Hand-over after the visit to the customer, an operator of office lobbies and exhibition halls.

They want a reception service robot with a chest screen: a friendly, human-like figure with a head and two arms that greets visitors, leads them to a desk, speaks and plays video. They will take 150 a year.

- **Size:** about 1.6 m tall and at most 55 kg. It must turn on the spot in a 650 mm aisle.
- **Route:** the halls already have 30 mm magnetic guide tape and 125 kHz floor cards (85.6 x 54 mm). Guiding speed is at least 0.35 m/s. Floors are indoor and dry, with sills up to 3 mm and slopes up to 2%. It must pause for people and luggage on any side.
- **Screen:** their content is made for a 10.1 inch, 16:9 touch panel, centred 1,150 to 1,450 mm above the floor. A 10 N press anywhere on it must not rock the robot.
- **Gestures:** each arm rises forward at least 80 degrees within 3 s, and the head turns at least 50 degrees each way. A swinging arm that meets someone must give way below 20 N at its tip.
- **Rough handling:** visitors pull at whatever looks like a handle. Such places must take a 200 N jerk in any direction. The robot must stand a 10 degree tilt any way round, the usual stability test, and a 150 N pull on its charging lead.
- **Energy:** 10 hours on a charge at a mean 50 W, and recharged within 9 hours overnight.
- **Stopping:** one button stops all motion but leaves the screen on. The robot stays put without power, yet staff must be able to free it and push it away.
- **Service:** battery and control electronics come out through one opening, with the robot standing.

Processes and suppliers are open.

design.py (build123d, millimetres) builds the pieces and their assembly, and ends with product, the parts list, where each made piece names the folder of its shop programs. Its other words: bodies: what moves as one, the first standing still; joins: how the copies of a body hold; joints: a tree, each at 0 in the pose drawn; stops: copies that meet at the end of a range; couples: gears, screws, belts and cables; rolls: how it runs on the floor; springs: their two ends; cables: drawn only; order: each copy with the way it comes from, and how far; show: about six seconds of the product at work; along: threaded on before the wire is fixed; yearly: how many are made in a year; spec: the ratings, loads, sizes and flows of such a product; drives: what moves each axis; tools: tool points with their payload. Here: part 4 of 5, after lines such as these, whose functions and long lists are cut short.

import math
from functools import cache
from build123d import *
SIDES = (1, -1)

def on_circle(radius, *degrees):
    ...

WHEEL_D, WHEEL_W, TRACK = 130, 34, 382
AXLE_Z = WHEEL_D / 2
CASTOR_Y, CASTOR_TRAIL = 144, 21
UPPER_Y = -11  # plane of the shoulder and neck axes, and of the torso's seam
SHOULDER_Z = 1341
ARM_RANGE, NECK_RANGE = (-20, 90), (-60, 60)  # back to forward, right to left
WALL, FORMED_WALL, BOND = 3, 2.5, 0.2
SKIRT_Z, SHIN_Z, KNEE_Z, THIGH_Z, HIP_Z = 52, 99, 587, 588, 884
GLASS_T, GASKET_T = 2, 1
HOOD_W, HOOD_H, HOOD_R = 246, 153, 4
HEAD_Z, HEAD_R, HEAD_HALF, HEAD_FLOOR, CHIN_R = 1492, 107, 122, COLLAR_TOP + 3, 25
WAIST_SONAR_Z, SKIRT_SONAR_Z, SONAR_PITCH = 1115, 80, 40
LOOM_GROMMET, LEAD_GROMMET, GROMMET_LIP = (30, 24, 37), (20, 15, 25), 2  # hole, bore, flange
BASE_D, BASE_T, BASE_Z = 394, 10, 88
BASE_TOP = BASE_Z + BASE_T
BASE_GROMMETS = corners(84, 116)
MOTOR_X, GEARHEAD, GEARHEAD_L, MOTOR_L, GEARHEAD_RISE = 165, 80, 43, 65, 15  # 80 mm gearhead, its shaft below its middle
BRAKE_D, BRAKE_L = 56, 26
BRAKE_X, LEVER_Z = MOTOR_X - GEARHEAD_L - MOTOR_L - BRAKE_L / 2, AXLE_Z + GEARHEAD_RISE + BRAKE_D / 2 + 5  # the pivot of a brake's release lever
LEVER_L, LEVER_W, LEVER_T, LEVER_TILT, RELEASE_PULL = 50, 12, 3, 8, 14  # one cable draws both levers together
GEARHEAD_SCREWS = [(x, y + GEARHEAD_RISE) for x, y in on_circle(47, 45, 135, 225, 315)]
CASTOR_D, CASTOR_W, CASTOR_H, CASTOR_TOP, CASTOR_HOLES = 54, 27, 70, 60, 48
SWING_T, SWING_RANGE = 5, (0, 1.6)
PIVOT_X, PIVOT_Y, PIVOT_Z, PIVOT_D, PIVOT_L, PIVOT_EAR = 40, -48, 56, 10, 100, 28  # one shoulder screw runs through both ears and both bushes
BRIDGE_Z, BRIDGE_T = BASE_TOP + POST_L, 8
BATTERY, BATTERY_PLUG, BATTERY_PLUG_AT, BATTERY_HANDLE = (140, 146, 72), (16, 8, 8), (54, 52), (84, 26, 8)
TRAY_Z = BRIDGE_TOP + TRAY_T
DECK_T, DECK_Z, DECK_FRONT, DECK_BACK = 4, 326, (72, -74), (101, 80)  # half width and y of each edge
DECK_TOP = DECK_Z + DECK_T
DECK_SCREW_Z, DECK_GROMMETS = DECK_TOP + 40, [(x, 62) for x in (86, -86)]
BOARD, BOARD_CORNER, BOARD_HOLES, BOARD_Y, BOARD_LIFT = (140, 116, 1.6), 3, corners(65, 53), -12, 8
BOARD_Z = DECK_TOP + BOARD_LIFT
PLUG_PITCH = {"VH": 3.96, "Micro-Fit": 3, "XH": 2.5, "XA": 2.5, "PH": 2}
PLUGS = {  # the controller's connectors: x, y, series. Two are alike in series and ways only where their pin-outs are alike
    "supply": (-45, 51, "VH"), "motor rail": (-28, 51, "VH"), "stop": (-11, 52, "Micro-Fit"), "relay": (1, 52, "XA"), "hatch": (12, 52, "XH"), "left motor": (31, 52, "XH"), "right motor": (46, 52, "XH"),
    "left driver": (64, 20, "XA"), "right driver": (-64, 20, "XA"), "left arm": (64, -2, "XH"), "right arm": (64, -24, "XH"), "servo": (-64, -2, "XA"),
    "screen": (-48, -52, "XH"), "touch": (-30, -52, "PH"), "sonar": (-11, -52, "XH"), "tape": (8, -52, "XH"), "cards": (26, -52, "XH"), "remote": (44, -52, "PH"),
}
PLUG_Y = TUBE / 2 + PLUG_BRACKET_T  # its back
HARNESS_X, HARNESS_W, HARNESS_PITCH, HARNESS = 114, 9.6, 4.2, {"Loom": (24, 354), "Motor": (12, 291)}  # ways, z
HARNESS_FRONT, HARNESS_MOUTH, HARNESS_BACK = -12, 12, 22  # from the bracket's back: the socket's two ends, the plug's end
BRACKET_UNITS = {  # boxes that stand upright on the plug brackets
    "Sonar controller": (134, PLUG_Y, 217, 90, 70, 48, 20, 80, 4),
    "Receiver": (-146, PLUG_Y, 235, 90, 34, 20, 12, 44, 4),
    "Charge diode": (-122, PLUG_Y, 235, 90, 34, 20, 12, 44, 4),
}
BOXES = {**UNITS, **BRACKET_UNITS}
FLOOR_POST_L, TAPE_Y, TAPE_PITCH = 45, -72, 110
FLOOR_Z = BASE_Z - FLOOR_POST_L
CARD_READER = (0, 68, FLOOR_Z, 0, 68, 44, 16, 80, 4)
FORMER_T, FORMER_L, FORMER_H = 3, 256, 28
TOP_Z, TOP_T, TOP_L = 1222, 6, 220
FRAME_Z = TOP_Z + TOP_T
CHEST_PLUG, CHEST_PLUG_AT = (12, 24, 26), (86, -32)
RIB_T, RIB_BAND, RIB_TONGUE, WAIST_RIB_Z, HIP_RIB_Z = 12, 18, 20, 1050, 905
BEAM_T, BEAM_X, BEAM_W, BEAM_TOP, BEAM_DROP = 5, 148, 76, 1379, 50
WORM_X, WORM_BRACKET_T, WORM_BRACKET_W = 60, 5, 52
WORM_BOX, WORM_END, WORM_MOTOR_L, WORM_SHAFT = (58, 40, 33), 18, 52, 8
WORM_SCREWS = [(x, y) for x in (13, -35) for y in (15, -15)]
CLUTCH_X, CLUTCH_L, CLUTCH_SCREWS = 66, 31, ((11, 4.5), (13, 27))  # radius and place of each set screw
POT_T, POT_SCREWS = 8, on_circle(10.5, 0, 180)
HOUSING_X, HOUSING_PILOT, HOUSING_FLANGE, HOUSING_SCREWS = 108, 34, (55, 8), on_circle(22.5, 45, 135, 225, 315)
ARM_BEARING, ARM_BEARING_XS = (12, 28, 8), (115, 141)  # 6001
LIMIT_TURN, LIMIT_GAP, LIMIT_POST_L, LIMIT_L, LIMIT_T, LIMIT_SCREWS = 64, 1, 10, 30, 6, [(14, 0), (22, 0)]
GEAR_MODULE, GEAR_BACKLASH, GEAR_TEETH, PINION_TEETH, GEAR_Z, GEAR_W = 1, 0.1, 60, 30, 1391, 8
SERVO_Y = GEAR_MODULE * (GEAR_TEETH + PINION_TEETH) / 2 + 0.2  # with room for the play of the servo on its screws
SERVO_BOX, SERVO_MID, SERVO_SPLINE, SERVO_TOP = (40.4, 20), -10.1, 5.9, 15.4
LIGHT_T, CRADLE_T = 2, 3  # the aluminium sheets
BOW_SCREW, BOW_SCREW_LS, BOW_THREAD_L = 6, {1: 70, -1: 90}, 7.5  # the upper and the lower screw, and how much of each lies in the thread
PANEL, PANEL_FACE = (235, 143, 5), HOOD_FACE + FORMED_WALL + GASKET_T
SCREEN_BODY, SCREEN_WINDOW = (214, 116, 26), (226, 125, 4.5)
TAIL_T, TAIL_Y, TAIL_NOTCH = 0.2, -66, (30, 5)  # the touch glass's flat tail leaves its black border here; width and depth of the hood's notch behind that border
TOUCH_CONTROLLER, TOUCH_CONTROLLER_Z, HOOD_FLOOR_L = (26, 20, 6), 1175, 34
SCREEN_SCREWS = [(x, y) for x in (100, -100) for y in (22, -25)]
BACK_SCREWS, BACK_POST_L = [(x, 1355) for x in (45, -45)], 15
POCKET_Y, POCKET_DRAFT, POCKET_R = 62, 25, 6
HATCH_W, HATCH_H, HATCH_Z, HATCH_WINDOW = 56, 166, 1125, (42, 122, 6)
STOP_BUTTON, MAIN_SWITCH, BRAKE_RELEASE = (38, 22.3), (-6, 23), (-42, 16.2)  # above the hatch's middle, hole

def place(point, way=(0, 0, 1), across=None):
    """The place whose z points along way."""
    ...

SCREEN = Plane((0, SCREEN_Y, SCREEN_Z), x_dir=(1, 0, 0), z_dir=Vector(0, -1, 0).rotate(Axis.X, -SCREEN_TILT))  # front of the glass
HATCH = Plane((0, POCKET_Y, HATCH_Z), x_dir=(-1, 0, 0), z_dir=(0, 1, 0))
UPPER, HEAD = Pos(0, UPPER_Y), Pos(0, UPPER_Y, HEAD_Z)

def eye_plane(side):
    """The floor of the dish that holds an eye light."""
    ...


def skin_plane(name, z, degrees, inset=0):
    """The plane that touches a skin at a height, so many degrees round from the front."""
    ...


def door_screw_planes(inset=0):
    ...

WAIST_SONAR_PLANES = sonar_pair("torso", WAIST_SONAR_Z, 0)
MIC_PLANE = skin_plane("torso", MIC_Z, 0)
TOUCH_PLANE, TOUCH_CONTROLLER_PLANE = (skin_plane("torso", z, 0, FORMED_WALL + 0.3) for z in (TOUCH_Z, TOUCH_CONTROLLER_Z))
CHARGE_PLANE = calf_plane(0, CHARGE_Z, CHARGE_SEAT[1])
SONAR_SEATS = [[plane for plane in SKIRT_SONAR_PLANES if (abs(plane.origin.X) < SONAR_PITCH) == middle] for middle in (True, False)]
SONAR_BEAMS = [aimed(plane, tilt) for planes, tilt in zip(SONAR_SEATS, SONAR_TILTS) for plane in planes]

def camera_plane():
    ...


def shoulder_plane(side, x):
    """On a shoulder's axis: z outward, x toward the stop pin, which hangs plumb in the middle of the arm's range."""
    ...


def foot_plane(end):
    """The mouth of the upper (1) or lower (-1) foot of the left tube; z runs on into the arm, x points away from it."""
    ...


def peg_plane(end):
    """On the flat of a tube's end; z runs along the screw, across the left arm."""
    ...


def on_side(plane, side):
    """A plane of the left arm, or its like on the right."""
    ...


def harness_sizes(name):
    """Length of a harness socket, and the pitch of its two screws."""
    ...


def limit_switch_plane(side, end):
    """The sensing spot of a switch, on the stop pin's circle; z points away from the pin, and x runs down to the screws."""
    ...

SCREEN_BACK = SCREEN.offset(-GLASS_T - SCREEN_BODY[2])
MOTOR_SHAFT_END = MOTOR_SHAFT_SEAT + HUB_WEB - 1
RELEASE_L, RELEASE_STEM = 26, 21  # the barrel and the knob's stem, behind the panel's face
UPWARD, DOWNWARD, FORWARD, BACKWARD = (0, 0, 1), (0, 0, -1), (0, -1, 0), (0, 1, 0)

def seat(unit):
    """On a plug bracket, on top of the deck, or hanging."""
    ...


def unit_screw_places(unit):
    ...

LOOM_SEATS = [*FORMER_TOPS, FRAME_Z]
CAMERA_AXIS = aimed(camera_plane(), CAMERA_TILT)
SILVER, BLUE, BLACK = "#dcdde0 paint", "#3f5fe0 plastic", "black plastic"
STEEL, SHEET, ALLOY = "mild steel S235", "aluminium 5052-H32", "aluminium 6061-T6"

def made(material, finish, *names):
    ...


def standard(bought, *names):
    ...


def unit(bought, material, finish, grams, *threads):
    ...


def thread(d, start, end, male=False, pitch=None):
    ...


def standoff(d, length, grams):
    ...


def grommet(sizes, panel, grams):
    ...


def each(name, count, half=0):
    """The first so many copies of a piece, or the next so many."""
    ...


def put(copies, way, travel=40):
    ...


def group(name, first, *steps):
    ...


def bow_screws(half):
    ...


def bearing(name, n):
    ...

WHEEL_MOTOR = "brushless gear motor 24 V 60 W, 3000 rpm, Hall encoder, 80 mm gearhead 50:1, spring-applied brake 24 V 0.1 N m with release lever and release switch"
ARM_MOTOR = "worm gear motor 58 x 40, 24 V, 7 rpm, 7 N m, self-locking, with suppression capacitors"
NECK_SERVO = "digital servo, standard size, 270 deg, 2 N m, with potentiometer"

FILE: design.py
CLUTCH = "friction slip clutch 6 N m with Oldham coupling, D bores 8 and 12 mm"
RELAY = unit("relay 24 V coil, 40 A contact for capacitive loads, 30 V DC", "PA6", BLACK, 35)
CASTOR = "swivel castor, top plate 60 x 60, 54 x 27 polyurethane, 50 kg"
POTENTIOMETER = "hollow-shaft potentiometer 10 k, 12 mm D bore"
STOP = "emergency stop button 22 mm, low 30 mm head, twist release, 2 NC"
RELEASE = "pull knob for a Bowden cable, M16 barrel, 14 mm stroke, twist lock"
LOOM_PLUG, MOTOR_PLUG = (f"keyed and latched panel socket with plug, {HARNESS[name][0]} ways, 4.2 mm pitch, 9 A" for name in HARNESS)
SOCKET = "circular panel socket GX16, 3 pins, 7 A"
RIVET_NUT = unit("blind rivet nut M5, flat head, sheet 2-4, steel", "zinc steel", "zinc steel", 1.96, thread(5, (0, 0, -6.5), (0, 0, -12)))

PIECES = {
    **made("PA6", SILVER, "Shin shell", "Thigh shell", "Left arm", "Right arm", "Head shell"),
    **made("ABS", SILVER, "Skirt", "Service door", "Front torso", "Rear torso", "Ankle ring", "Ear cap"),
    **made("PA12", SILVER, "Left upper foot", "Left lower foot", "Right upper foot", "Right lower foot", "Camera bezel"),
    **made("PA12", "white plastic", "Left shoulder stay", "Right shoulder stay", "Left seam strip", "Right seam strip"),
    **made("PA12", BLACK, "Middle sonar seat", "Corner sonar seat"),
    **made("ABS", "white plastic", "Hip rib", "Waist rib"),
    **made("acrylic", BLUE, "Arm cap", "Ankle dome"),
    **made("acrylic", "#4aa0f0 plastic", "Ear ring"),
    **made("acrylic", "#111114 plastic", "Visor"),
    **made("foam", BLACK, "Screen gasket", "Battery pad"),
    **made("stainless steel 304", "stainless steel", "Bowed tube"),
    **made(STEEL, "dark grey paint", "Base plate", "Bridge", "Upright", "Former", "Top plate"),
    **made(STEEL, "zinc steel", "Wheel motor bracket", "Swing plate", "Pivot bracket", "Castor plate", "Battery tray", "Battery stop", "Battery clamp", "Deck", "Plug bracket", "Shoulder beam", "Arm motor bracket", "Back bracket", "Head plate", "Wheel washer", "Arm washer"),
    **made(SHEET, "aluminium", "Screen cradle", "Speaker bracket"),
    **made(SHEET, SILVER, "Hatch"),
    **made(ALLOY, "aluminium", "Wheel hub", "Castor spacer", "Bridge post", "Spring cup", "Shoulder housing", "Shoulder spacer", "Arm hub", "Neck housing", "Neck spindle", "Neck gear"),
    **made("alloy steel 42CrMo4", "steel", "Shoulder shaft"),
    **made("acetal (POM)", "white plastic", "Pivot bush"),
    **made("brass C360", "brass", "Neck pinion"),
    **made("spring steel", "steel", "Wheel spring"),
    **made("FR4", "green plastic", "Controller board"),
    **made("stainless steel 304", "stainless steel", "Tube end"),
    **made("PA12", SILVER, "Left upper sleeve", "Left lower sleeve", "Right upper sleeve", "Right lower sleeve"),
    **standard("ISO4762 M4x8", "Screen screw"),
    **standard("ISO4762 M4x12", "Neck housing screw, thread lock"),
    **standard("ISO4762 M4x25", "Spindle screw, thread lock"),
    **standard("ISO4762 M5x10", "Clamp screw, thread lock", "Deck screw, thread lock"),
    **standard("ISO4762 M5x12", "Tray screw, thread lock", "Top plate screw, thread lock", "Arm screw, thread lock"),
    **standard("ISO4762 M6x14", "Bracket screw, thread lock", "Pivot bracket screw, thread lock"),
    **standard("ISO4762 M8x30", "Spacer screw, thread lock"),
    **standard("ISO4762 M8x120", "Post screw, thread lock"),
    **standard("ISO7380 M3x6", "Board screw", "Speaker screw", "Pinion screw, thread lock"),
    **standard("ISO7380 M3x8", "Servo screw"),
    **standard("ISO7380 M3x10", "Limit switch screw"),
    **standard("ISO7380 M3x12", "Potentiometer screw"),
    **standard("ISO7380 M4x6", "Unit screw, nylon patch", "Socket screw, nylon patch"),  # liquid thread lock would crack the ABS boxes
    **standard("ISO7380 M4x8", "Floor sensor screw", "Cradle screw", "Stay screw"),
    **standard("ISO7380 M4x10", "Arm gearmotor screw, thread lock", "Back screw"),
    **standard("ISO7380 M4x12", "Housing screw, thread lock"),
    **standard("ISO7380 M5x10", "Beam screw, thread lock", "Plug bracket screw, thread lock"),
    **standard("ISO7380 M5x12", "Gearhead screw, thread lock"),
    **standard("ISO7380 M5x16", "Door screw"),
    **standard("ISO7380 M5x20", "Knee screw, thread lock", "Head screw, thread lock"),
    **standard("ISO7380 M5x25", "Shin screw, thread lock"),
    **standard("ISO7380 M5x35", "Upright screw"),
    **standard("ISO7380 M6x10", "Castor screw, thread lock"),
    **standard("ISO7380 M6x16", "Wheel screw, thread lock"),
    **standard("ISO10642 M5x25", "Arm hub screw, thread lock"),
    **{f"{where} bow screw, nylon patch": {"bought": f"ISO10642 M{BOW_SCREW}x{BOW_SCREW_LS[end]}", "finish": "zinc steel"} for where, end in (("Upper", 1), ("Lower", -1))},  # tightened to 1.5 N m
    **standard("ISO4026 M4x8", "Clutch set screw, thread lock"),
    **standard("ISO7040 M5", "Upright nut"),
    **standard("ISO7040 M8", "Pivot nut"),
    **standard("ISO7089 M8", "Pivot washer"),
    **standard("ORING 14x1.5", "Cap O-ring"),
    **standard("CLINCH M3", "Speaker clinch nut"),
    **standard("CLINCH M4", "Post clinch nut", "Hatch clinch nut"),
    **standard("INSERT M5x8", "Rib insert"),
    **standard("BEARING 6001", "Shoulder bearing inner", "Shoulder bearing outer"),
    **standard("BEARING 6805", "Neck bearing inner", "Neck bearing outer"),
    **{f"{where} rivet nut": RIVET_NUT for where in ("Shin", "Door", "Knee", "Arm", "Head")},
    "Floor sensor post": standoff(4, FLOOR_POST_L, 16.2),
    "Board post": standoff(3, BOARD_LIFT, 1.7),
    "Limit switch post": standoff(3, LIMIT_POST_L, 2),
    "Back post": standoff(4, BACK_POST_L, 5.4),
    "Arm stop pin": unit("hardened dowel pin 6 m6 x 30, steel, ISO 8734", "steel", "steel", 6.66),
    "Neck stop screw, thread lock": unit("shoulder screw 8 x 40, M6, ISO 7379, 12.9", "steel", "blackened steel", 23, thread(6, (0, 0, 0), (0, 0, -11), True)),
    "Guide screw, thread lock": unit("shoulder screw 10 x 50, M8, ISO 7379, 12.9", "steel", "blackened steel", 45, thread(8, (0, 0, 0), (0, 0, -13), True)),
    "Pivot screw": unit("shoulder screw 10 x 100, M8, ISO 7379, 12.9", "steel", "blackened steel", 76, thread(8, (0, 0, 0), (0, 0, -13), True)),
    "Wheel key": unit("parallel key 5 x 5 x 20, DIN 6885 A", "steel C45", "steel", 3.7),
    "Arm key": unit("parallel key 4 x 4 x 16, DIN 6885 A", "steel C45", "steel", 1.9),
    "Knee washer": unit("large or penny washer ISO7093 M5, 15 x 1, zinc steel", "zinc steel", "zinc steel", 1.2),
    "Pinion washer": unit("large or penny washer ISO7093 M3, 9 x 0.8, zinc steel", "zinc steel", "zinc steel", 0.35),
    "Base grommet": grommet(LEAD_GROMMET, BASE_T, 3.3),
    "Deck grommet": grommet(LEAD_GROMMET, DECK_T, 2.2),
    "Former grommet": grommet(LOOM_GROMMET, FORMER_T, 4.6),
    "Top grommet": grommet(LOOM_GROMMET, TOP_T, 5.2),
    "Cable tie": {**unit("cable tie 3.6 x 140, nylon, 180 N", "PA6", "white plastic", 0.71), "flexible": True},
    **{name: {**unit(bought, "spring steel", "blackened steel", grams), "flexible": True} for name, bought, grams in (
        ("Spring cup circlip", "shaft circlip DIN 471 24 x 1.2, groove 22.9 x 1.3", 1.8),
        ("Shoulder shaft circlip", "shaft circlip DIN 471 12 x 1, groove 11.5 x 1.1", 0.5), ("Shoulder bore circlip", "bore circlip DIN 472 28 x 1.2, groove 29.4 x 1.3", 1.8),
        ("Neck shaft circlip", "shaft circlip DIN 471 25 x 1.2, groove 23.9 x 1.3", 1.9))},
    "Wheel gearmotor": unit(WHEEL_MOTOR, "aluminium", "dark grey paint", 3050, *(thread(5, (x, y, 0), (x, y, -12)) for x, y in GEARHEAD_SCREWS)),
    "Wheel gearmotor shaft": unit(WHEEL_MOTOR, "steel", "steel", 100, thread(6, (0, 0, MOTOR_SHAFT_END), (0, 0, MOTOR_SHAFT_END - 16))),
    "Brake lever": unit(WHEEL_MOTOR, "zinc steel", "zinc steel", 17),
    "Skirt bead": unit("elastic polyurethane adhesive, bead 11 x 1.5", "TPU", "grey rubber", 11),
    "Tyre": unit("solid tyre 130 x 34, for bonding to a rim of 96", "rubber", "black rubber", 225),
    "Castor top": unit(CASTOR, "zinc steel", "zinc steel", 86),
    "Castor fork": unit(CASTOR, "zinc steel", "zinc steel", 93),
    "Castor hub": unit(CASTOR, "PA6", "light grey plastic", 25),
    "Castor tyre": unit(CASTOR, "TPU", BLACK, 28),
    "Arm gearmotor": unit(ARM_MOTOR, "zinc", "zinc steel", 395, *(thread(4, (x, y, 0), (x, y, -7)) for x, y in WORM_SCREWS)),
    "Arm gearmotor shaft": unit(ARM_MOTOR, "steel", "steel", 15),
    "Slip clutch": unit(CLUTCH, "steel", "blackened steel", 78, thread(4, (CLUTCH_SCREWS[0][0], 0, CLUTCH_SCREWS[0][1]), (CLUTCH_SCREWS[0][0] - 7, 0, CLUTCH_SCREWS[0][1]))),
    "Coupling disc": unit(CLUTCH, "bronze", "bronze", 24),
    "Coupling hub": unit(CLUTCH, "steel", "blackened steel", 33, thread(4, (CLUTCH_SCREWS[1][0], 0, CLUTCH_SCREWS[1][1]), (CLUTCH_SCREWS[1][0] - 7, 0, CLUTCH_SCREWS[1][1]))),
    "Potentiometer": unit(POTENTIOMETER, "PA6", BLACK, 10),
    "Potentiometer rotor": unit(POTENTIOMETER, "PA6", "white plastic", 1),
    "Limit switch": unit("inductive limit switch, flat, 5 to 24 V, 2.5 mm", "ABS", "orange plastic", 5),
    "Neck servo": unit(NECK_SERVO, "PA6", BLACK, 58.8),
    "Neck servo output": unit(NECK_SERVO, "brass", "brass", 1.2, thread(3, (0, 0, SERVO_TOP), (0, 0, SERVO_TOP - 6))),
    "Battery": unit("lithium-ion battery pack 25.9 V 20 Ah, 7S, with protection board and thermistor, 30 A, pull handle", "ABS", "#2850a0 plastic", 3400),
    "Fuse box": unit("mini blade fuse box, 7 ways, 32 V, with jumper combs and fuses of 25 A, 2 A, 2 x 5 A and 3 x 7.5 A", "PA6", BLACK, 60),
    "Main relay": RELAY,
    "Stop relay": RELAY,
    "Charge diode": unit("ideal diode module 60 V, 5 A, potted, with a 5 A blade fuse", "aluminium", BLACK, 20),
    "Converter": unit("DC-DC converter 24 V to 12 V, 5 A, potted", "aluminium", "aluminium", 110),
    "Terminal strip": unit("terminal strip, 4 ways, 25 A, covered, with a jumper comb", "PA6", BLACK, 25),
    "Wheel motor driver": unit("brushless motor driver 24 V, 5 A, 10 A peak, Hall inputs, brake output with open-circuit watch", "aluminium", BLACK, 150),
    "Remote receiver": unit("remote control receiver 433 MHz, 5 V, serial", "ABS", BLACK, 15),
    "Tape sensor": unit("magnetic guide tape sensor, 16 points, 5 V, serial", "ABS", BLACK, 150),
    "Card reader": unit("RFID floor card reader 125 kHz, 5 V, serial", "ABS", BLACK, 60),
    "Sonar controller": unit("ultrasonic ranging controller, 14 channels, 5 V, serial", "ABS", BLACK, 110),
    "Skirt sonar": unit("ultrasonic transducer 40 kHz, 14 mm, sealed, with lead and plug", "aluminium", BLACK, 4),
    "Waist sonar": unit("ultrasonic sensor head 40 kHz, 18 mm, sealed", "ABS", BLACK, 9),
    "Chest plug": unit("keyed plug and socket, 16 ways, 3 mm pitch, on a self-adhesive mount", "PA6", BLACK, 8),
    "Loom socket": unit(LOOM_PLUG, "PA6", "white plastic", 14),
    "Loom plug": unit(LOOM_PLUG, "PA6", "white plastic", 10),
    "Motor socket": unit(MOTOR_PLUG, "PA6", "white plastic", 8),
    "Motor plug": unit(MOTOR_PLUG, "PA6", "white plastic", 5),
    "Touch controller": unit("USB touch panel controller 5 V, with a latched socket for a flat tail, self-adhesive", "ABS", BLACK, 4),
    "Touch sensor": unit("capacitive touch sensor 5 V, through 5 mm of plastic", "ABS", BLACK, 8),
    "Touch glass": unit("capacitive touch glass for a 10.1 inch screen, black border, on elastic tape, flat tail 20 x 100", "glass", "#161616 plastic", 165),
    "Screen computer": unit("10.1 inch open-frame screen computer, 12 V 15 W, Wi-Fi, 2 x 5 W amplifier", "glass", "#161616 plastic", 690,
                            *(thread(4, (x, y, -GLASS_T - SCREEN_BODY[2]), (x, y, 8 - GLASS_T - SCREEN_BODY[2])) for x, y in SCREEN_SCREWS)),
    "Speaker": unit("loudspeaker 66 mm square, 4 ohm, 5 W", "steel", BLACK, 138),
    "Microphone": unit("electret microphone in a 7 mm panel holder", "ABS", "white plastic", 2),
    "Camera": unit("USB bullet camera 12 mm, 5 V, 100 deg lens", "aluminium", "#1c2858 plastic", 8),
    "Eye light": unit("round LED board 32 mm, 8 blue LEDs, 5 V 1 W, self-adhesive", "FR4", BLACK, 5),
    "Crown trim": {**unit("self-adhesive half-round trim strip 6 x 2", "TPE", "#4aa0f0 plastic", 9), "flexible": True},
    "Emergency stop button": unit(STOP, "PA6", "yellow plastic", 14, thread(22, (0, 0, -13), (0, 0, -0.5), True, 1.5)),
    "Emergency stop head": unit(STOP, "PA6", "red plastic", 7),
    "Emergency stop nut": unit(STOP, "PA6", "grey plastic", 4, thread(22, (0, 0, 0), (0, 0, 6), pitch=1.5)),
    "Emergency stop contacts": unit(STOP, "PA6", "grey plastic", 30),
    "Main switch": unit("round snap-in rocker switch, hole 23, on-off, 16 A 250 V, push-on tabs", "PA6", BLACK, 8),
    "Brake release": unit(RELEASE, "zinc", "chrome", 20, thread(16, (0, 0, -12), (0, 0, 0), True, 1)),
    "Brake release knob": unit(RELEASE, "PA6", BLACK, 10),
    "Brake release nut": unit(RELEASE, "zinc", "chrome", 1.5, thread(16, (0, 0, 0), (0, 0, 2), pitch=1)),
    "Charge socket": unit(SOCKET, "zinc", "chrome", 11, thread(16, (0, 0, 0), (0, 0, 11.5), True, 1)),
    "Charge socket nut": unit(SOCKET, "zinc", "chrome", 1.5, thread(16, (0, 0, 0), (0, 0, 2), pitch=1)),
}

HANDS = ((0, "Left", 1), (1, "Right", -1))  # half, word, side
ENDS = ((0, "front", -1), (1, "rear", 1))

BODIES = {
    "frame": ["Base plate-1"],
    **{f"{word.lower()} wheel": [f"{name}-{k + 1}" for name in ("Wheel hub", "Wheel gearmotor shaft", "Wheel key", "Tyre", "Wheel washer", "Wheel screw, thread lock")] for k, word, _ in HANDS},
    "swing plate": ["Swing plate-1", "Castor top-2", *each("Castor screw, thread lock", 4, 1)],
    **{f"{word.lower()} brake lever": [f"Brake lever-{k + 1}"] for k, word, _ in HANDS},
    "release knob": ["Brake release knob-1"],
    **{f"{end} fork": [f"Castor fork-{k + 1}"] for k, end, _ in ENDS},
    **{f"{end} castor wheel": [f"Castor hub-{k + 1}", f"Castor tyre-{k + 1}"] for k, end, _ in ENDS},
    **{f"{word.lower()} arm": [  # the motor's shaft and the clutch's inner hub stay behind when the clutch slips
        *(f"{word} {name}-1" for name in ("arm", "upper foot", "lower foot", "upper sleeve", "lower sleeve")),
        *each("Tube end", 2, k), *bow_screws(k),
        *(f"{name}-{k + 1}" for name in ("Arm gearmotor shaft", "Slip clutch", "Coupling disc", "Coupling hub", "Cap O-ring", "Shoulder shaft", "Shoulder shaft circlip", "Potentiometer rotor", "Arm key", "Arm hub", "Arm stop pin", "Arm washer", "Arm screw, thread lock", "Bowed tube")),
        *(f"{name}-{k + n}" for name in ("Shoulder bearing inner", "Arm cap") for n in (1, 3)),
        *each("Clutch set screw, thread lock", 2, k), *each("Arm hub screw, thread lock", 4, k), *each("Arm rivet nut", 4, k)] for k, word, _ in HANDS},
    "head": [
        *(f"{name}-1" for name in ("Head shell", "Neck spindle", "Neck gear", "Neck shaft circlip", "Head plate", "Neck stop screw, thread lock", "Visor", "Crown trim", "Camera bezel", "Camera")),
        *(copy for name in ("Neck bearing inner", "Eye light", "Ear ring", "Ear cap") for copy in each(name, 2)),
        *(copy for name in ("Spindle screw, thread lock", "Head rivet nut", "Head screw, thread lock") for copy in each(name, 4))],
    "pinion": ["Neck pinion-1", "Neck servo output-1", "Pinion washer-1", "Pinion screw, thread lock-1"],
    "stop head": ["Emergency stop head-1"],
}


def joined(how, copies, to):
    return [[copy, to, how] for copy in ([copies] if isinstance(copies, str) else copies)]


GROMMETS = [*each("Base grommet", 4), *each("Former grommet", 2), "Top grommet-1", *each("Deck grommet", 2)]
SEATS = [*each("Middle sonar seat", 4), *each("Corner sonar seat", 8)]
JOINS = [
    *(join for post in each("Upright", 2) for join in joined("weld", ["Bridge-1", *each("Former", 2), "Top plate-1"], post)),
    *joined("press", each("Spring cup", 2), "Base plate-1"),  # only against rattling: collar and circlip hold them
    *(join for copy, to in zip(GROMMETS, (*["Base plate-1"] * 4, *each("Former", 2), "Top plate-1", *["Deck-1"] * 2)) for join in joined("snap", copy, to)),
    *joined("crimp", each("Shin rivet nut", 8) + each("Door rivet nut", 4), "Shin shell-1"),
    *joined("glue", each("Skirt bead", 2) + each("Ankle ring", 2), "Shin shell-1"),
    *joined("glue", each("Skirt bead", 2) + SEATS, "Skirt-1"),
    *([sonar, holder, "glue"] for sonar, holder in zip(each("Skirt sonar", 12), SEATS)),
    *joined("crimp", each("Knee rivet nut", 4), "Thigh shell-1"),
    *joined("glue", ["Hip rib-1", "Waist rib-1"], "Front torso-1"),
    *joined("press", each("Rib insert", 2), "Hip rib-1"),  # the inserts of both ribs are melted in
    *joined("press", each("Rib insert", 2, 1), "Waist rib-1"),
    *joined("press", each("Speaker clinch nut", 8) + each("Post clinch nut", 2), "Speaker bracket-1"),
    *joined("glue", [*each("Waist sonar", 2), "Microphone-1", "Touch sensor-1", "Touch glass-1", "Touch controller-1"], "Front torso-1"),
    *joined("glue", "Chest plug-1", "Waist rib-1"),
    *joined("glue", "Battery pad-1", "Battery clamp-1"),
    *joined("glue", "Screen gasket-1", "Screen computer-1"),
    *joined("snap", "Main switch-1", "Hatch-1"),
    *joined("press", each("Neck bearing inner", 2), "Neck spindle-1"),  # these and the shoulders' bearings are push fits between a shoulder and a circlip
    *joined("press", each("Neck bearing outer", 2), "Neck housing-1"),
    *joined("crimp", each("Head rivet nut", 4), "Head shell-1"),
    *joined("glue", ["Visor-1", "Crown trim-1", *each("Eye light", 2), *each("Ear ring", 2), *each("Ear cap", 2)], "Head shell-1"),
    *joined("glue", "Camera bezel-1", "Head shell-1"),
    *joined("glue", "Camera-1", "Camera bezel-1"),
]
for k, word, _ in HANDS:
    JOINS += [
        *joined("glue", f"Tyre-{k + 1}", f"Wheel hub-{k + 1}"),
        *joined("press", f"Pivot bush-{k + 1}", f"Pivot bracket-{k + 1}"),
        *joined("glue", f"{word} shoulder stay-1", "Front torso-1"),
        *joined("glue", f"{word} seam strip-1", "Rear torso-1"),
        *joined("press", each("Hatch clinch nut", 2, k), f"Back bracket-{k + 1}"),
        *joined("glue", f"Ankle dome-{k + 1}", f"Ankle ring-{k + 1}"),
        *joined("press", [f"Shoulder bearing inner-{k + n}" for n in (1, 3)], f"Shoulder shaft-{k + 1}"),
        *joined("press", [f"Shoulder bearing outer-{k + n}" for n in (1, 3)], f"Shoulder housing-{k + 1}"),
        *joined("press", f"Arm stop pin-{k + 1}", f"Arm hub-{k + 1}"),
        *joined("crimp", each("Arm rivet nut", 4, k), f"{word} arm-1"),
        *joined("glue", f"Arm cap-{k + 3}", f"{word} arm-1"),
        *joined("press", f"Cap O-ring-{k + 1}", f"Arm hub-{k + 1}"),
        *joined("snap", f"Cap O-ring-{k + 1}", f"Arm cap-{k + 1}"),
        *(join for to in (f"{word} arm-1", f"Bowed tube-{k + 1}") for join in joined("glue", [f"{word} upper foot-1", f"{word} lower foot-1"], to)),  # epoxy beds the feet; the screws hold them
        *joined("weld", each("Tube end", 2, k), f"Bowed tube-{k + 1}"),  # TIG all round, in a jig that holds both threads; dressed flush
        *joined("glue", [f"{word} upper sleeve-1", f"{word} lower sleeve-1"], f"{word} arm-1"),  # epoxy beds them on the wall's unmoulded side
    ]


def hinge(name, on, moves, at, axis, **more):
    return {"name": name, "type": "hinge", "on": on, "moves": moves, "at": list(at), "axis": list(axis), **more}


JOINTS = [
    hinge("suspension", "frame", "swing plate", (0, PIVOT_Y, PIVOT_Z), (1, 0, 0), range=list(SWING_RANGE)),  # the floor lifts it, on a sill or in a dip
    *(hinge(f"{word.lower()} wheel", "frame", f"{word.lower()} wheel", (side * TRACK / 2, 0, AXLE_Z), (1, 0, 0)) for _, word, side in HANDS),
    *(hinge(f"{end} swivel", ("frame", "swing plate")[k], f"{end} fork", (0, side * CASTOR_Y, CASTOR_H), UPWARD) for k, end, side in ENDS),
    *(hinge(f"{end} castor wheel", f"{end} fork", f"{end} castor wheel", (0, side * (CASTOR_Y + CASTOR_TRAIL), CASTOR_D / 2), (1, 0, 0)) for _, end, side in ENDS),
    *(hinge(f"{word.lower()} shoulder", "frame", f"{word.lower()} arm", (side * ARM_BEARING_XS[1], UPPER_Y, SHOULDER_Z), (-1, 0, 0), range=list(ARM_RANGE)) for _, word, side in HANDS),
    hinge("neck", "frame", "head", (0, UPPER_Y, BEAM_TOP), UPWARD, range=list(NECK_RANGE)),
    hinge("neck pinion", "frame", "pinion", (0, UPPER_Y + SERVO_Y, GEAR_Z), UPWARD),
    {"name": "emergency stop", "type": "slide", "on": "frame", "moves": "stop head", "at": [0, POCKET_Y, HATCH_Z + STOP_BUTTON[0]], "axis": list(FORWARD), "range": [0, 5]},  # a twist releases it
    {"name": "brake release", "type": "slide", "on": "frame", "moves": "release knob", "at": [0, POCKET_Y, HATCH_Z + BRAKE_RELEASE[0]], "axis": list(BACKWARD), "range": [0, RELEASE_PULL]},  # a twist locks it out
    *(hinge(f"{word.lower()} brake lever", "frame", f"{word.lower()} brake lever", (side * BRAKE_X, 0, LEVER_Z), (0, -side, 0), range=[0, LEVER_TILT]) for _, word, side in HANDS),
]


# ---------------------------------------------------------------- order of assembly
def pivot_steps(k, word, side):
    return [group(f"{word} pivot", f"Pivot bracket-{k + 1}", put(f"Pivot bush-{k + 1}", (-side, 0, 0), 15)), put(f"@{word} pivot", DOWNWARD), put(each("Pivot bracket screw, thread lock", 2, k), DOWNWARD)]


def wheel_steps(k, word, side):
    n, out = k + 1, (side, 0, 0)
    return [
        group(f"{word} wheel", f"Wheel hub-{n}", put(f"Tyre-{n}", out)),
        group(f"{word} drive", [f"Wheel gearmotor-{n}", f"Wheel gearmotor shaft-{n}", f"Brake lever-{n}"], put(f"Wheel motor bracket-{n}", out, 70), put(each("Gearhead screw, thread lock", 4, k), out), put(f"Wheel key-{n}", (0, side, 0), 15)),
        put(f"@{word} drive", DOWNWARD, 140), put(each("Bracket screw, thread lock", 4, k), DOWNWARD),
        put(f"@{word} wheel", out), put(f"Wheel washer-{n}", out), put(f"Wheel screw, thread lock-{n}", out),
    ]


def castor_group(k, end, _):
    castor = [f"Castor {part}-{k + 1}" for part in ("top", "fork", "hub", "tyre")]
    return group(f"{end} castor", ("Castor plate-1", "Swing plate-1")[k], put(castor, DOWNWARD, 20), put(each("Castor screw, thread lock", 4, k), DOWNWARD, 12))


def cartridge_steps(k, word, side):
    """A shoulder's shaft in its bearings, and its motor on the bracket."""
    n, out, back = k + 1, (side, 0, 0), (-side, 0, 0)
    return [
        group(f"{word} shaft", f"Shoulder shaft-{n}", put(bearing("Shoulder", n + 2), back, 70), put(f"Shoulder spacer-{n}", back, 60), put(bearing("Shoulder", n), back, 50), put(f"Shoulder shaft circlip-{n}", back)),
        group(f"{word} cartridge", f"Shoulder housing-{n}", put(f"@{word} shaft", out, 75), put(f"Shoulder bore circlip-{n}", out),
              put([f"Potentiometer-{n}", f"Potentiometer rotor-{n}"], back), put(each("Potentiometer screw", 2, k), back), put([f"Slip clutch-{n}", f"Coupling disc-{n}", f"Coupling hub-{n}"], back),
              put(f"Arm key-{n}", shoulder_plane(side, 0).x_dir, 15)),
        group(f"{word} arm motor", [f"Arm gearmotor-{n}", f"Arm gearmotor shaft-{n}"], put(f"Arm motor bracket-{n}", out), put(each("Arm gearmotor screw, thread lock", 4, k), out)),
    ]


def shoulder_steps(k, word, side):
    back = (-side, 0, 0)
    return [
        put(each("Limit switch post", 4, k), back, 15),
        {"put": [f"@{word} cartridge"], "path": [[-side * 40, 0, 0], [0, 0, -120]]}, put(each("Housing screw, thread lock", 4, k), (side, 0, 0)),
        put(each("Limit switch", 2, k), back, 15), put(each("Limit switch screw", 4, k), back, 15),
        {"put": [f"@{word} arm motor"], "path": [[-side * 9.5, 0, 0], [0, 100, 0]]}, put(each("Beam screw, thread lock", 2, k), UPWARD), put(each("Clutch set screw, thread lock", 2, k), shoulder_plane(side, 0).x_dir, 12),
    ]


def arm_steps(k, word, side):
    n, out, back = k + 1, (side, 0, 0), (-side, 0, 0)
    into, across = [on_side(foot_plane(end), side).z_dir for end in SIDES], on_side(peg_plane(1), side).z_dir
    return [
        group(f"{word} tube", f"Bowed tube-{n}", *(put(copy, way, 15) for copy, way in zip(each("Tube end", 2, k), into))),
        group(f"{word} bow", f"@{word} tube", put(f"{word} upper foot-1", into[0]), put(f"{word} lower foot-1", into[1])),
        group(f"{word} hub", f"Arm hub-{n}", put(f"Arm stop pin-{n}", back)),
        group(f"{word} arm", f"{word} arm-1", put(each("Arm rivet nut", 4, k), back), put(f"@{word} hub", back, 70), put(each("Arm hub screw, thread lock", 4, k), back), put(f"@{word} bow", -across),
              put([f"{word} upper sleeve-1", f"{word} lower sleeve-1"], across, 100), put(bow_screws(k), across, 100), put(f"Arm cap-{n + 2}", out)),
        group(f"{word} end screw", f"Arm screw, thread lock-{n}", put(f"Arm washer-{n}", back, 15)), group(f"{word} cap", f"Arm cap-{n}", put(f"Cap O-ring-{n}", back, 10)),
        put(f"@{word} arm", out, 60), put(f"@{word} end screw", out, 60), put(f"@{word} cap", out),
    ]


def per(halves, steps):
    return [step for half in halves for step in steps(*half)]


ORDER = [
    {"put": ["Base plate-1"]},
    put(GROMMETS[:4], UPWARD), put(each("Spring cup", 2), DOWNWARD, 50), put(each("Spring cup circlip", 2), UPWARD), put(each("Wheel spring", 2), DOWNWARD, 50),
    *per(HANDS, pivot_steps),
    *(castor_group(*end) for end in ENDS),
    put("@rear castor", DOWNWARD), put("Pivot screw-1", (1, 0, 0), 125), put("Pivot washer-1", (-1, 0, 0)), put("Pivot nut-1", (-1, 0, 0)), put(each("Guide screw, thread lock", 2), DOWNWARD, 80),
    put(each("Castor spacer", 2), DOWNWARD), put("@front castor", DOWNWARD), put(each("Spacer screw, thread lock", 2), UPWARD),
    *per(HANDS, wheel_steps),
    put(each("Floor sensor post", 4), DOWNWARD), put(["Tape sensor-1", "Card reader-1"], DOWNWARD), put(each("Floor sensor screw", 4), DOWNWARD),
    group("column", "Bridge-1", put(each("Upright", 2), UPWARD), put("Former-1", UPWARD, 700), put("Former-2", UPWARD, 400), put("Top plate-1", UPWARD), put(GROMMETS[4:7], UPWARD, 15),
          put("Battery tray-1", UPWARD), put("Battery stop-1", UPWARD), put(each("Tray screw, thread lock", 2), UPWARD)),
    put(each("Bridge post", 4), UPWARD), put("@column", UPWARD), put(each("Post screw, thread lock", 4), UPWARD, 125),
    put(each("Plug bracket", 2), BACKWARD), put(each("Plug bracket screw, thread lock", 4), BACKWARD),
    put([*each("Loom socket", 2), *each("Motor socket", 2), "Sonar controller-1", "Remote receiver-1", "Charge diode-1"], BACKWARD),
    put(each("Socket screw, nylon patch", 8) + each("Unit screw, nylon patch", 20)[14:], BACKWARD),
    {"put": each("Cable tie", 3), "in_place": "tied"},  # the frame is wired now, while it is bare
    group("thighs", "Thigh shell-1", put(each("Knee rivet nut", 4), DOWNWARD)),
    group("legs", "Shin shell-1", put(each("Shin rivet nut", 8), DOWNWARD), {"put": each("Skirt bead", 2), "in_place": "poured"}, put("Skirt-1", UPWARD, 550),
          put("@thighs", UPWARD), put(each("Knee washer", 4), DOWNWARD), put(each("Knee screw, thread lock", 4), DOWNWARD),
          *(put(f"Door rivet nut-{k + 1}", plane.z_dir) for k, plane in enumerate(door_screw_planes())),
          *(put(f"Ankle {part}-{k + 1}", (side, 0, 0)) for part in ("ring", "dome") for k, _, side in HANDS)),
    put("@legs", UPWARD, 1200), put(each("Shin screw, thread lock", 8), DOWNWARD),
    *(put(holder, plane.z_dir) for holder, plane in zip(SEATS, SONAR_SEATS[0] + SONAR_SEATS[1])),
    *(put(f"Skirt sonar-{k + 1}", plane.z_dir) for k, plane in enumerate(SONAR_BEAMS)),
    *per(HANDS, cartridge_steps),
    group("speakers", "Speaker bracket-1", put(each("Speaker clinch nut", 8) + each("Post clinch nut", 2), FORWARD),
          put([*each("Speaker", 2), *each("Back post", 2)], BACKWARD), put(each("Speaker screw", 8), BACKWARD)),
    group("screen", "Screen computer-1", put("Screen gasket-1", SCREEN.z_dir), put("Screen cradle-1", -SCREEN.z_dir), put(each("Screen screw", 4), -SCREEN.z_dir, 12)),
    group("skull", "Head shell-1", put(each("Head rivet nut", 4), DOWNWARD), put("Camera bezel-1", camera_plane().z_dir), put("Camera-1", CAMERA_AXIS.z_dir),
          *(put(f"Ear {part}-{k + 1}", (side, 0, 0)) for part in ("ring", "cap") for k, _, side in HANDS), put("Crown trim-1", UPWARD, 100),
          *(put(f"Eye light-{k + 1}", eye_plane(side).z_dir) for k, _, side in HANDS), put("Visor-1", FORWARD, 60)),
    group("neck", "Neck housing-1", put(bearing("Neck", 1), DOWNWARD), put(bearing("Neck", 2), UPWARD)),
    group("head", "Neck spindle-1", put("Neck gear-1", UPWARD), put("Head plate-1", UPWARD), put(each("Spindle screw, thread lock", 4), UPWARD),
          put("@skull", UPWARD, 100), put(each("Head screw, thread lock", 4), DOWNWARD), put("@neck", DOWNWARD, 50), put("Neck shaft circlip-1", DOWNWARD, 30)),
    group("shoulders", "Shoulder beam-1", *per(HANDS, shoulder_steps), put(["Neck servo-1", "Neck servo output-1"], UPWARD), put(each("Servo screw", 4), UPWARD),
          put("Neck pinion-1", UPWARD), put("Pinion washer-1", UPWARD), put("Pinion screw, thread lock-1", UPWARD),
          put("@screen", FORWARD), put("@speakers", BACKWARD, 60), put(each("Cradle screw", 4), UPWARD),
          put("@head", UPWARD, 70), put(each("Neck housing screw, thread lock", 4), DOWNWARD), put("Neck stop screw, thread lock-1", DOWNWARD, 50)),
    put("@shoulders", UPWARD), put(each("Top plate screw, thread lock", 4), DOWNWARD),
    *(group(f"{name} bracket", f"Back bracket-{k + 1}", put(each("Hatch clinch nut", 2, k), FORWARD)) for k, name in enumerate(("lower", "upper"))),
    put("@upper bracket", BACKWARD), put(each("Upright screw", 2, 2), BACKWARD), put(each("Upright nut", 2), FORWARD),
    group("hip rib", "Hip rib-1", put(each("Rib insert", 2), BACKWARD)),
    group("waist rib", "Waist rib-1", put(each("Rib insert", 2, 1), BACKWARD), put("Chest plug-1", UPWARD)),
    group("chest", "Front torso-1", put("@hip rib", BACKWARD, 130), put("@waist rib", BACKWARD, 100), put("Microphone-1", MIC_PLANE.z_dir),
          put(["Left shoulder stay-1", "Right shoulder stay-1", "Touch sensor-1", "Touch controller-1"], BACKWARD, 100), put("Touch glass-1", SCREEN.z_dir),
          *(put(f"Waist sonar-{k + 1}", plane.z_dir) for k, plane in enumerate(WAIST_SONAR_PLANES))),
    put("@chest", FORWARD, 150), put("@lower bracket", BACKWARD), put(each("Upright screw", 4), BACKWARD),
    *(put(f"Stay screw-{k + 1}", (side, 0, 0)) for k, _, side in HANDS),
    group("back", "Rear torso-1", put(["Left seam strip-1", "Right seam strip-1"], FORWARD)),
    put("@back", BACKWARD, 150),
    group("hatch", "Hatch-1", put(["Emergency stop button-1", "Emergency stop head-1"], BACKWARD), put("Emergency stop nut-1", FORWARD), put("Emergency stop contacts-1", FORWARD),
          put("Main switch-1", BACKWARD), put(["Brake release-1", "Brake release knob-1"], BACKWARD), put("Brake release nut-1", FORWARD)),
    put("@hatch", BACKWARD, 90), put(each("Back screw", 6), BACKWARD),
    *per(HANDS, arm_steps),
    group("electrics", "Deck-1", put(GROMMETS[7:], UPWARD, 15), put([*each("Wheel motor driver", 2), "Main relay-1", "Stop relay-1", "Converter-1"], DOWNWARD), put(each("Unit screw, nylon patch", 10), DOWNWARD),
          put(["Terminal strip-1", "Fuse box-1", *each("Board post", 4)], UPWARD), put(each("Unit screw, nylon patch", 14)[10:], UPWARD),
          put("Controller board-1", UPWARD), put(each("Board screw", 4), UPWARD)),
    group("battery clamp", "Battery clamp-1", put("Battery pad-1", FORWARD, 80)),
    put("@electrics", BACKWARD, 220), put(each("Deck screw, thread lock", 2), BACKWARD, 120),  # these last, through the door
    *({"put": [f"{name} plug-{k + 1}"], "path": [[0, 15, 0], [0, 0, 4], [side * (DECK_GROMMETS[0][0] - HARNESS_X), 0, 0], [0, 41.8, 0], [0, 0, -1.7], [0, 60, 0]]}
      for name in HARNESS for k, _, side in HANDS),  # they follow the deck in on its leads, over and under its wings
    put("Battery-1", BACKWARD, 240), put("@battery clamp", BACKWARD, 140), put(each("Clamp screw, thread lock", 2), BACKWARD, 130),
    group("door", "Service door-1", put("Charge socket-1", -CHARGE_PLANE.z_dir), put("Charge socket nut-1", CHARGE_PLANE.z_dir)),
    put("@door", BACKWARD, 80), *(put(f"Door screw-{k + 1}", plane.z_dir) for k, plane in enumerate(door_screw_planes())),
]

# ---------------------------------------------------------------- cables
RED, GREY, MINUS = "red rubber", "grey rubber", "black rubber"
LOOM_Z, BOARD_TOP = DECK_TOP + 34, BOARD_Z + BOARD[2]  # the deck's leads lie this high over it, under the top of the door's window
COLUMN_LOW, COLUMN_HIGH = 480, TOP_Z - 130  # between these the loom runs straight up through the grommets
UNDER_Z, SLUNG_Z, CROSS_Z = BASE_Z - 7, DECK_Z - 39, BRIDGE_Z - 52  # under the base plate, under the boxes that hang from the deck, and under the bridge


def cable(d, *stations, finish=MINUS):
    """A cable of straight runs between stations, with a bend of four diameters' radius at each."""
    spots = [Vector(*p) for p in stations]
    ways = [(b - a).normalized() for a, b in zip(spots, spots[1:])]
    runs = [(b - a).length for a, b in zip(spots, spots[1:])]
    through = [(spots[0], ways[0])]
    for k, spot in enumerate(spots[1:-1]):
        room = min(runs[k] * (0.95 if k == 0 else 0.48), runs[k + 1] * (0.95 if k == len(runs) - 2 else 0.48))
        back = min(max(4 * d * math.tan(math.radians(ways[k].get_angle(ways[k + 1])) / 2), d), room)
        through += [(spot - ways[k] * back, ways[k]), (spot + ways[k + 1] * back, ways[k + 1])]
    through.append((spots[-1], ways[-1]))
    return {"d": d, "finish": finish, "through": [["head" if p.Z > GEAR_Z else "frame", [round(v, 1) for v in p], [round(v, 3) for v in way]] for p, way in through]}


def twin(d, *stations, finish=MINUS):
    """A lead and its return, side by side."""
    return [cable(d, *(Vector(*p) + Vector(1, 1, 0) * (side * d / 2) for p in stations), finish=colour) for side, colour in zip(SIDES, (RED, finish))]


def into(plane, x=0, y=0, z=0, lead=15):
    """Into the back of something that stands on a plane."""
    return [plane.from_local_coords((x, y, z - lead)), plane.from_local_coords((x, y, z))]


def plug(name, rise=0, side=0):
    """Up out of one of the board's connectors: its middle, or so many half pitches to one side."""
    x, y, series = PLUGS[name]
    along = side * PLUG_PITCH[series] / 2
    return [(x + along, BOARD_Y + y, BOARD_TOP), (x + along, BOARD_Y + y, LOOM_Z + rise)]


def box_plug(name, along=0, across=0, rise=0):
    """Out of the plugs of a bought box: up from the deck, down from it, or back from a plug bracket."""
    x, y, z = (seat(BOXES[name]) * Pos(along, across, BOXES[name][6])).position
    return [(x, y, z), (x, y + 14 + rise, z) if name in BRACKET_UNITS else (x, y, (LOOM_Z if z > DECK_Z else SLUNG_Z) + rise)]


def minus(way, y, rise=0):
    """One comb joins the four ways of the terminal strip."""
    return box_plug("Terminal strip", 9 * (way - 1.5), 5 * y, rise)


FUSES = ("board's motor rail", "right driver", "left driver", "converter", "logic", "switch", "main")


def fuse(name, y=-1, rise=0):
    """The fused end of a way (-1), or its feed (1). Combs join the feeds of the first three ways, of the next two and of the last two."""
    return box_plug("Fuse box", 8 * (FUSES.index(name) - 3), 4 * y, rise)


def down_deck(side, k, rise=0):
    """Down through the grommet of a wing; its leads lie in a ring, the first at the rear."""
    x, y = on_circle(5.3, 90 + k * (360 / 7 if side > 0 else -40))[0]
    return [(side * DECK_GROMMETS[0][0] + x, DECK_GROMMETS[0][1] + y, z) for z in (LOOM_Z - 1, SLUNG_Z + rise)]


def to_relay(name, side, along, across, rise=0):
    return [(side * 14, 30 - along, SLUNG_Z + rise), *box_plug(name, along, across, rise)[::-1]]


def to_driver(word, side, along, rise=0):
    return [(side * (66 - along / 3), 34, SLUNG_Z + rise), *box_plug(f"{word} driver", along, 0, rise)[::-1]]


def pin(name, side, row, column=0):
    """x and z of a cable in a harness socket; rows count down from its top."""
    return side * (HARNESS_X + column * HARNESS_PITCH / 2), HARNESS[name][1] + harness_sizes(name)[0] / 2 - HARNESS_PITCH * (row + 0.6)


def to_plug(name, side, row, column=0, rise=0):
    """From the deck, behind its ear, into the back of a harness plug."""
    (x, z), y, top = pin(name, side, row, column), PLUG_Y + HARNESS_BACK, name == "Loom"
    return [(side * 64, 32 + 1.2 * row, (LOOM_Z if top else SLUNG_Z) + rise), (x, y + 16 + 2 * column, z), (x, y, z)]


def from_socket(name, side, row, column=0, reach=0):
    """Forward out of a harness socket, past the upright."""
    x, z = pin(name, side, row, column)
    return [(x, PLUG_Y + HARNESS_FRONT, z), (x, -20 - 2.5 * row - reach, z)]


def column(x, y, high=COLUMN_HIGH):
    """Straight up, through each tie on the way."""
    return [(x, y, z) for z in (COLUMN_LOW, *(z + 2 * GROMMET_LIP for z in LOOM_SEATS if z + 30 < high), high)]


def trunk(way, x, y, high=COLUMN_HIGH):
    """From a harness socket up the side, across above the deck, and up the column."""
    start = from_socket(*way)
    side_x, front, _ = start[-1]
    return [*start, (side_x, front, COLUMN_LOW - 60), (x + math.copysign(45, side_x), front, COLUMN_LOW - 40), *column(x, y, high)]


def round_bracket(name, along, k=0):
    """From a box on a plug bracket, round the bracket's outer edge to its front."""
    start = box_plug(name, along)
    x, (_, y, z) = math.copysign(166 + 3 * k, start[0][0]), start[-1]
    return [*start, (x, y, z + 20), (x, -30, z + 35)]


def up_from_base(at, x=0, y=0, low=UNDER_Z):
    """Through a grommet of the base plate."""
    return [(at[0] + x, at[1] + y, low), (at[0] + x, at[1] + y, BASE_TOP + 25)]


def battery_lead(side, pole):
    """Out of the load plug (1) or the charge plug (-1); pole 1 is plus."""
    x, y, z = side * (BATTERY_PLUG_AT[0] + 4 * pole), BATTERY[1] / 2 + BATTERY_PLUG[1], TRAY_Z + BATTERY_PLUG_AT[1]
    return [(x, y, z), (x, y + 16, z)]


def door_lead(k, d, finish):
    """From a pin of the charge socket, in a slack loop that lets the door come off, to its plug on the charge diode."""
    head, lead = into(CHARGE_PLANE, *SOCKET_PINS[k], -FORMED_WALL - 7.5, 9)[::-1]
    loop = [(lead.X, lead.Y, CROSS_Z + 22 + 3 * k), (-60, 125, CROSS_Z + 14 + 3 * k), (-112, 100, CROSS_Z + 30 + 3 * k)]
    return cable(d, head, lead, *loop, *box_plug("Charge diode", 4 * k - 13, 0, 18 - 3 * k)[::-1], finish=finish)


def skirt_sonar_cable(k, plane):
    """From its plug under the skirt to the nearest grommet, which three leads share, and under the bridge to the sonar controller."""
    head, lead = into(plane, z=-9, lead=8)[::-1]
    sx, sy = (math.copysign(1, v) for v in (head.X, head.Y))
    at, shift = (sx * BASE_GROMMETS[0][0], sy * BASE_GROMMETS[0][1]), (-3 if abs(head.X) < SONAR_PITCH else 0 if abs(head.X) < abs(head.Y) else 3)
    way = {-3: [(sx * 50, sy * 184, UNDER_Z), (sx * 80, sy * 172, UNDER_Z)], 0: [(sx * 98, sy * 146, UNDER_Z)], 3: [(sx * 130, sy * 146, UNDER_Z - 3), (sx * 104, sy * 138, UNDER_Z)]}[shift]
    end, z = box_plug("Sonar controller", 4.5 * k - 30, 0, 2 * k)[::-1], CROSS_Z + shift * 0.6
    across = [(-60, sy * 94, z)] * (sx < 0) + [(120 + sx, sy * 92 + 2 * sx, z)] + [(end[0][0], -50, z)] * (sy < 0)
    return cable(1.5, head, lead, *way, *up_from_base(at, sx * shift, sy * 3), *across, (*end[0][:2], z), *end)


def arm_cables(word, side, row):
    """Motor, potentiometer and limit switches of one shoulder; both shoulders pass the left loom plug."""
    word, pot_x, low = word.lower(), side * (HOUSING_X - POT_T / 2), FRAME_Z + 15
    up = lambda k, column, x, y, rise=0: trunk(("Loom", 1, row + k, column), side * x, y, low + rise)
    motor = [(side * (WORM_X - WORM_BOX[2] / 2), UPPER_Y, z) for z in (low - 4, SHOULDER_Z + WORM_END - WORM_BOX[0] - WORM_MOTOR_L)]
    switches = [into(Plane(UPPER * limit_switch_plane(side, end).location * place((LIMIT_L - 4, 0, LIMIT_T / 2), (-1, 0, 0)))) for end in SIDES]
    return [
        *twin(2, *plug(f"{word} motor", 10 - row), *to_plug("Loom", 1, row, 0, 10 - row)[1:]),
        cable(3.5, *plug(f"{word} arm", 6 - row), *to_plug("Loom", 1, row + 2, 0, 6 - row), finish=GREY),
        *twin(2, *up(0, 0, 5.5, 0.5), *motor),
        cable(2.5, *up(1, 0, 10, 1.5), (side * 40, 22, low), (pot_x, 22, low), (pot_x, UPPER_Y, 1290), (pot_x, UPPER_Y, SHOULDER_Z - 17), finish=GREY),
        *(cable(2, *up(2 + k, 0, 7 + 3 * k, 2 * k - 5.5, 5 + 3 * k), (side * 22, 26, low + 5 + 3 * k), (side * 120, 26, low + 5 + 3 * k), *end, finish=GREY) for k, end in enumerate(switches)),
    ]


def wheel_cables(word, side):
    """A driver's fused supply and its control lead; phases, Hall sensors and brake through the motor plug of that side."""
    z, (plus, back, control) = AXLE_Z + GEARHEAD_RISE, (2, 3, 4)
    motor = lambda x, y, r, way: [(side * x, y, z + r), (side * x, y, z + 58), (*from_socket(*way)[1][:2], BRIDGE_Z - 20), *from_socket(*way)[::-1]]
    out = lambda d, along, row, column, rise, finish=MINUS: cable(d, *box_plug(f"{word} driver", along, 0, rise), *to_plug("Motor", side, row, column, rise), finish=finish)
    return [
        cable(2.8, *fuse(f"{word.lower()} driver", -1, 7), *down_deck(side, plus), *to_driver(word, side, 32), finish=RED),
        cable(2.8, *minus(1 + side, -1, 9 + side), *down_deck(side, back), *to_driver(word, side, 26)),
        cable(3, *plug(f"{word.lower()} driver", -2), *down_deck(side, control, 3), *to_driver(word, side, 20, 3), finish=GREY),
        *(out(2.2, 8 - 4 * k, 1 + k, 1, 2.3 * k) for k in range(3)), out(3, -10, 2, -1, 0, GREY), out(3, -20, 5, 0, 0),
        cable(6, *motor(MOTOR_X - GEARHEAD_L - 25, 0, GEARHEAD / 2 - 1, ("Motor", side, 2, 0, 14))),
        cable(3, *motor(BRAKE_X + 6, -16.8, 0.4 * BRAKE_D, ("Motor", side, 5, 0, -10))),
    ]


def passing(d, start, row, column, x, y, high, *end, side=-1, finish=MINUS):
    """A lead from the deck to a loom plug, and its other part from the socket up the column."""
    return [cable(d, *start, *to_plug("Loom", side, row, column, start[-1][2] - LOOM_Z), finish=finish), cable(d, *trunk(("Loom", side, row, column), x, y, high), *end, finish=finish)]


def from_below(d, name, rise, side, row, column, *outside, pin=0):
    """A sensor of the base: up to a loom socket, and from the plug on to the board."""
    way = ("Loom", side, row, column)
    return [cable(d, *outside, *from_socket(*way)[::-1], finish=GREY), cable(d, *plug(name, rise, 2 * pin), *to_plug(*way, rise), finish=GREY)]


def up_the_neck(x, y, *end):
    """From the screen up through the spindle, where it has room to twist."""
    return [*into(SCREEN_BACK, 3 * x, 20)[::-1], (x, UPPER_Y + y, 1315), (x, UPPER_Y + y, GEAR_Z - 50), (x, UPPER_Y + y, HEAD_FLOOR + 25), *end]


def stop_leads(contact, name, d, finishes):
    """Both leads of one of the stop button's contacts. The second contact has the last two of its plug's three pins."""
    z = STOP_BUTTON[0] - 14 * contact + 7
    return [lead for side, finish in zip(SIDES, finishes) for lead in passing(d, plug(name, 8 - 4 * contact, contact - side), contact, side, 1.5 - 7 * contact + side, 6 + side, HATCH_Z + z, HATCH_BACK.from_local_coords((3 * side, z, -47)), finish=finish)]


def chest_plug(end, z):
    """Out of the chest's (-1) or the loom's (1) half of the plug that parts them."""
    x, y = CHEST_PLUG_AT
    return [(x - CHEST_PLUG[0] / 2, y + 6 * end, WAIST_RIB_Z + RIB_T + z), (x - 30, y + 6 * end, WAIST_RIB_Z + RIB_T + z)]


def chest_to_screen(z, x):
    """From the loom's half of that plug, up in front of the top plate."""
    return [*chest_plug(1, z), (x, -48, TOP_Z - 40), (x, -48, 1270), *into(SCREEN_BACK, x, -10)]


def in_chest(*spots):
    """Places (z, degrees) along the inside of the chest, where a lead is taped."""
    return [skin_plane("torso", z, degrees, FORMED_WALL + 2.5).origin for z, degrees in spots]


def touch_tail():
    """Flat, taped down: through the hood's notch and the gasket's gap, under the panel's edge and along the hood's floor to the touch controller."""
    gap, floor = GASKET_T / 2 - PANEL_FACE, FORMED_WALL + 0.5 - HOOD_H / 2
    spots = [(TAIL_Y, -GLASS_T), (TAIL_Y, gap), (floor + 1, gap), (floor + 0.4, -PANEL_FACE - PANEL[2]), (floor + 1.5, -HOOD_FLOOR_L)]
    end = TOUCH_CONTROLLER_PLANE.from_local_coords((0, TOUCH_CONTROLLER[1] / 2, -TOUCH_CONTROLLER[2] / 2))
    return cable(TAIL_T, *(SCREEN.from_local_coords((0, *spot)) for spot in spots), *in_chest((TOP_Z - 5, 0), (TOP_Z - 25, 0)), end, finish="orange rubber")


def release_cable():
    """A Bowden cable with a slack bow behind the hatch. Its sheath bears on the right brake's lever and its wire pulls the left one."""
    z, x, down = LEVER_Z + LEVER_L, BRAKE_X + LEVER_T / 2, HATCH_Z + BRAKE_RELEASE[0]
    bow = [*into(HATCH_BACK, 0, BRAKE_RELEASE[0], -RELEASE_L, 20)[::-1], (-35, 18, down - 60), (-35, 30, down - 110)]
    sheath = cable(4, *bow, *column(0.5, 9.5, HIP_Z + 55)[::-1], (-60, 34, COLUMN_LOW - 40), (-140, 34, COLUMN_LOW - 50), (-140, 0, COLUMN_LOW - 90), (-140, 0, z), (-x, 0, z))
    sheath["through"][-1][0] = "right brake lever"
    nipple = ["release knob", [round(v, 1) for v in HATCH_BACK.from_local_coords((0, BRAKE_RELEASE[0], -RELEASE_STEM))], list(FORWARD)]
    return [sheath, {"d": 1.2, "finish": "steel", "through": [nipple, *sheath["through"], ["left brake lever", [x, 0, z], [1, 0, 0]]]}]


HATCH_BACK, CAMERA_BACK, SOCKET_PINS = HATCH.offset(LIGHT_T), Plane(HEAD * CAMERA_AXIS.location), on_circle(3.8, 120, 0, 240)
MIC_WAY = ((1391, 12), (1391, 28), (1388, 42), (1378, 48), (1341, 48), (1300, 52), (1250, 62), (1205, 60), (1160, 45), (1110, 35))  # over the screen and down beside it
SWITCH_TABS = [into(HATCH_BACK, 0, MAIN_SWITCH[0] + side * 3.5, -25, 22) for side in SIDES]
CABLES = [
    # on the deck: battery, main fuse and main relay
    cable(3.5, *battery_lead(1, 1), (74, DECK_BACK[1] + 8, DECK_Z - 10), (74, DECK_BACK[1] + 8, LOOM_Z), *fuse("main", 1)[::-1], finish=RED),

    cable(3.5, *battery_lead(1, -1), (50, DECK_BACK[1] + 6, DECK_Z - 10), (50, DECK_BACK[1] + 6, LOOM_Z + 13), (22, 66, LOOM_Z + 13), *minus(3, 1, 13)[::-1]),
    cable(3.5, *minus(3, -1), *box_plug("Terminal strip", -BOXES["Terminal strip"][7] / 2)[1:], unit_screw_places(BOXES["Terminal strip"])[1].position + (0, 0, 2)),  # ties deck and frame to minus
    cable(3.5, *fuse("main"), *down_deck(1, 5), *to_relay("Main relay", 1, 8, 4), finish=RED),
    cable(3.5, *fuse("logic", 1, 3), *down_deck(1, 6), *to_relay("Main relay", -1, 8, -4), finish=RED),
    cable(1.8, *minus(0, 1, -6), *down_deck(-1, 0, 4), *to_relay("Main relay", -1, -8, 4, 4)),
    cable(1.8, *to_relay("Main relay", -1, -8, -4, 4)[::-1], *to_plug("Motor", 1, 0, 0, 4), finish=RED),
    # on the deck: stop relay, and the fused branches to board and converter
    cable(3.5, *fuse("converter", 1, 6), *down_deck(1, 0), *to_relay("Stop relay", 1, 8, 4)[1:], finish=RED),
    cable(3.5, *fuse("left driver", 1, 9), *down_deck(1, 1), *to_relay("Stop relay", 1, 8, -4)[1:], finish=RED),
    *(cable(1.8, *plug("relay", 6, side), *down_deck(-1, 5 + k, 3), *to_relay("Stop relay", -1, -8, 3 * side, 3), finish=finish) for k, (side, finish) in enumerate(zip(SIDES, (MINUS, RED)))),
    cable(2.5, *fuse("logic", -1, 2), *plug("supply", 2, -1)[::-1], finish=RED),
    cable(2.5, *minus(1, -1, -3), *plug("supply", -3, 1)[::-1]),
    cable(2.5, *fuse("board's motor rail", -1, -1), *plug("motor rail", -1, -1)[::-1], finish=RED),
    cable(2.5, *minus(2, 1, -3), *plug("motor rail", -3, 1)[::-1]),
    cable(2.5, *fuse("converter", -1, 12), *down_deck(-1, 8, 2), *box_plug("Converter", -18, 3, 2)[::-1], finish=RED),
    cable(2.5, *minus(1, 1, -1), *down_deck(-1, 1, 2), *box_plug("Converter", -18, -3, 2)[::-1]),
    # through the harness plugs: main switch, both contacts of the stop button, screen, servo and touch sensor
    *passing(1.8, fuse("switch", -1, 14), 2, 0, -8.5, 4, HATCH_Z - 60, *SWITCH_TABS[1], finish=RED),
    cable(1.8, *trunk(("Motor", 1, 0, 0, 42), 5.5, 6.5, HATCH_Z - 45), *SWITCH_TABS[0], finish=RED),
    *stop_leads(0, "stop", 1.8, (RED, MINUS)), *stop_leads(1, "hatch", 1.5, (RED, GREY)),
    *twin(2.2, *box_plug("Converter", 10, 0, 5), *to_plug("Motor", -1, 0, 0, 5)),
    *twin(2.2, *trunk(("Motor", -1, 0, 0, 42), 2.5, -4.5, 1270), *into(SCREEN_BACK, 8, -10)),
    *passing(3, plug("screen", 8), 3.5, 0, -3, -4.5, 1270, *into(SCREEN_BACK, -8, -10), finish=GREY),
    *passing(2.5, plug("servo", 1), 5, 0, 0, 0.5, 1250, (0, UPPER_Y + SERVO_Y - 6, 1330), (0, UPPER_Y + SERVO_Y - 6, BEAM_TOP - 26.7), finish=GREY),
    *passing(2, plug("touch", 4), 6.5, 0, -1.5, -10, WAIST_RIB_Z + RIB_T - 2, *chest_plug(1, -2)[::-1], finish=GREY),
    # drives, and the brakes' release
    *(wire for k, word, side in HANDS for wire in wheel_cables(word, side) + arm_cables(word, side, 4 * k)),
    *release_cable(),
    # charging
    door_lead(0, 2.5, RED), door_lead(1, 2.5, MINUS), door_lead(2, 2, GREY),
    *(cable(2.5, *battery_lead(-1, pole), (-112, 90 - 3 * pole, TRAY_Z + 45), *box_plug("Charge diode", 4 + 2 * pole, 0, 8)[::-1], finish=finish) for pole, finish in zip(SIDES, (RED, MINUS))),
    *from_below(2, "hatch", -2, -1, 8, 0, *round_bracket("Charge diode", 12), pin=-1),
    # sensors of the base
    *from_below(2, "remote", 12, -1, 9.5, 0, *round_bracket("Receiver", 4, 1)),
    *from_below(2.5, "cards", -3, -1, 11, 0, (-20, CARD_READER[1], FLOOR_Z), (-20, CARD_READER[1], 54), (-50, 90, 54), *up_from_base(BASE_GROMMETS[2], 0, -2, 58), (-126, 50, CROSS_Z), (-126, -50, CROSS_Z), (-126, -50, DECK_Z - 30)),
    *from_below(3, "sonar", 2, 1, 9, 0, *round_bracket("Sonar controller", 30)),
    *from_below(3, "tape", -2, 1, 11, 0, (70, TAPE_Y, FLOOR_Z), (70, TAPE_Y, 58), *up_from_base(BASE_GROMMETS[1], 0, 2, 58), (126, -56, BRIDGE_Z - 20), (126, -56, DECK_Z - 30)),
    *(skirt_sonar_cable(k, plane) for k, plane in enumerate(SONAR_BEAMS)),
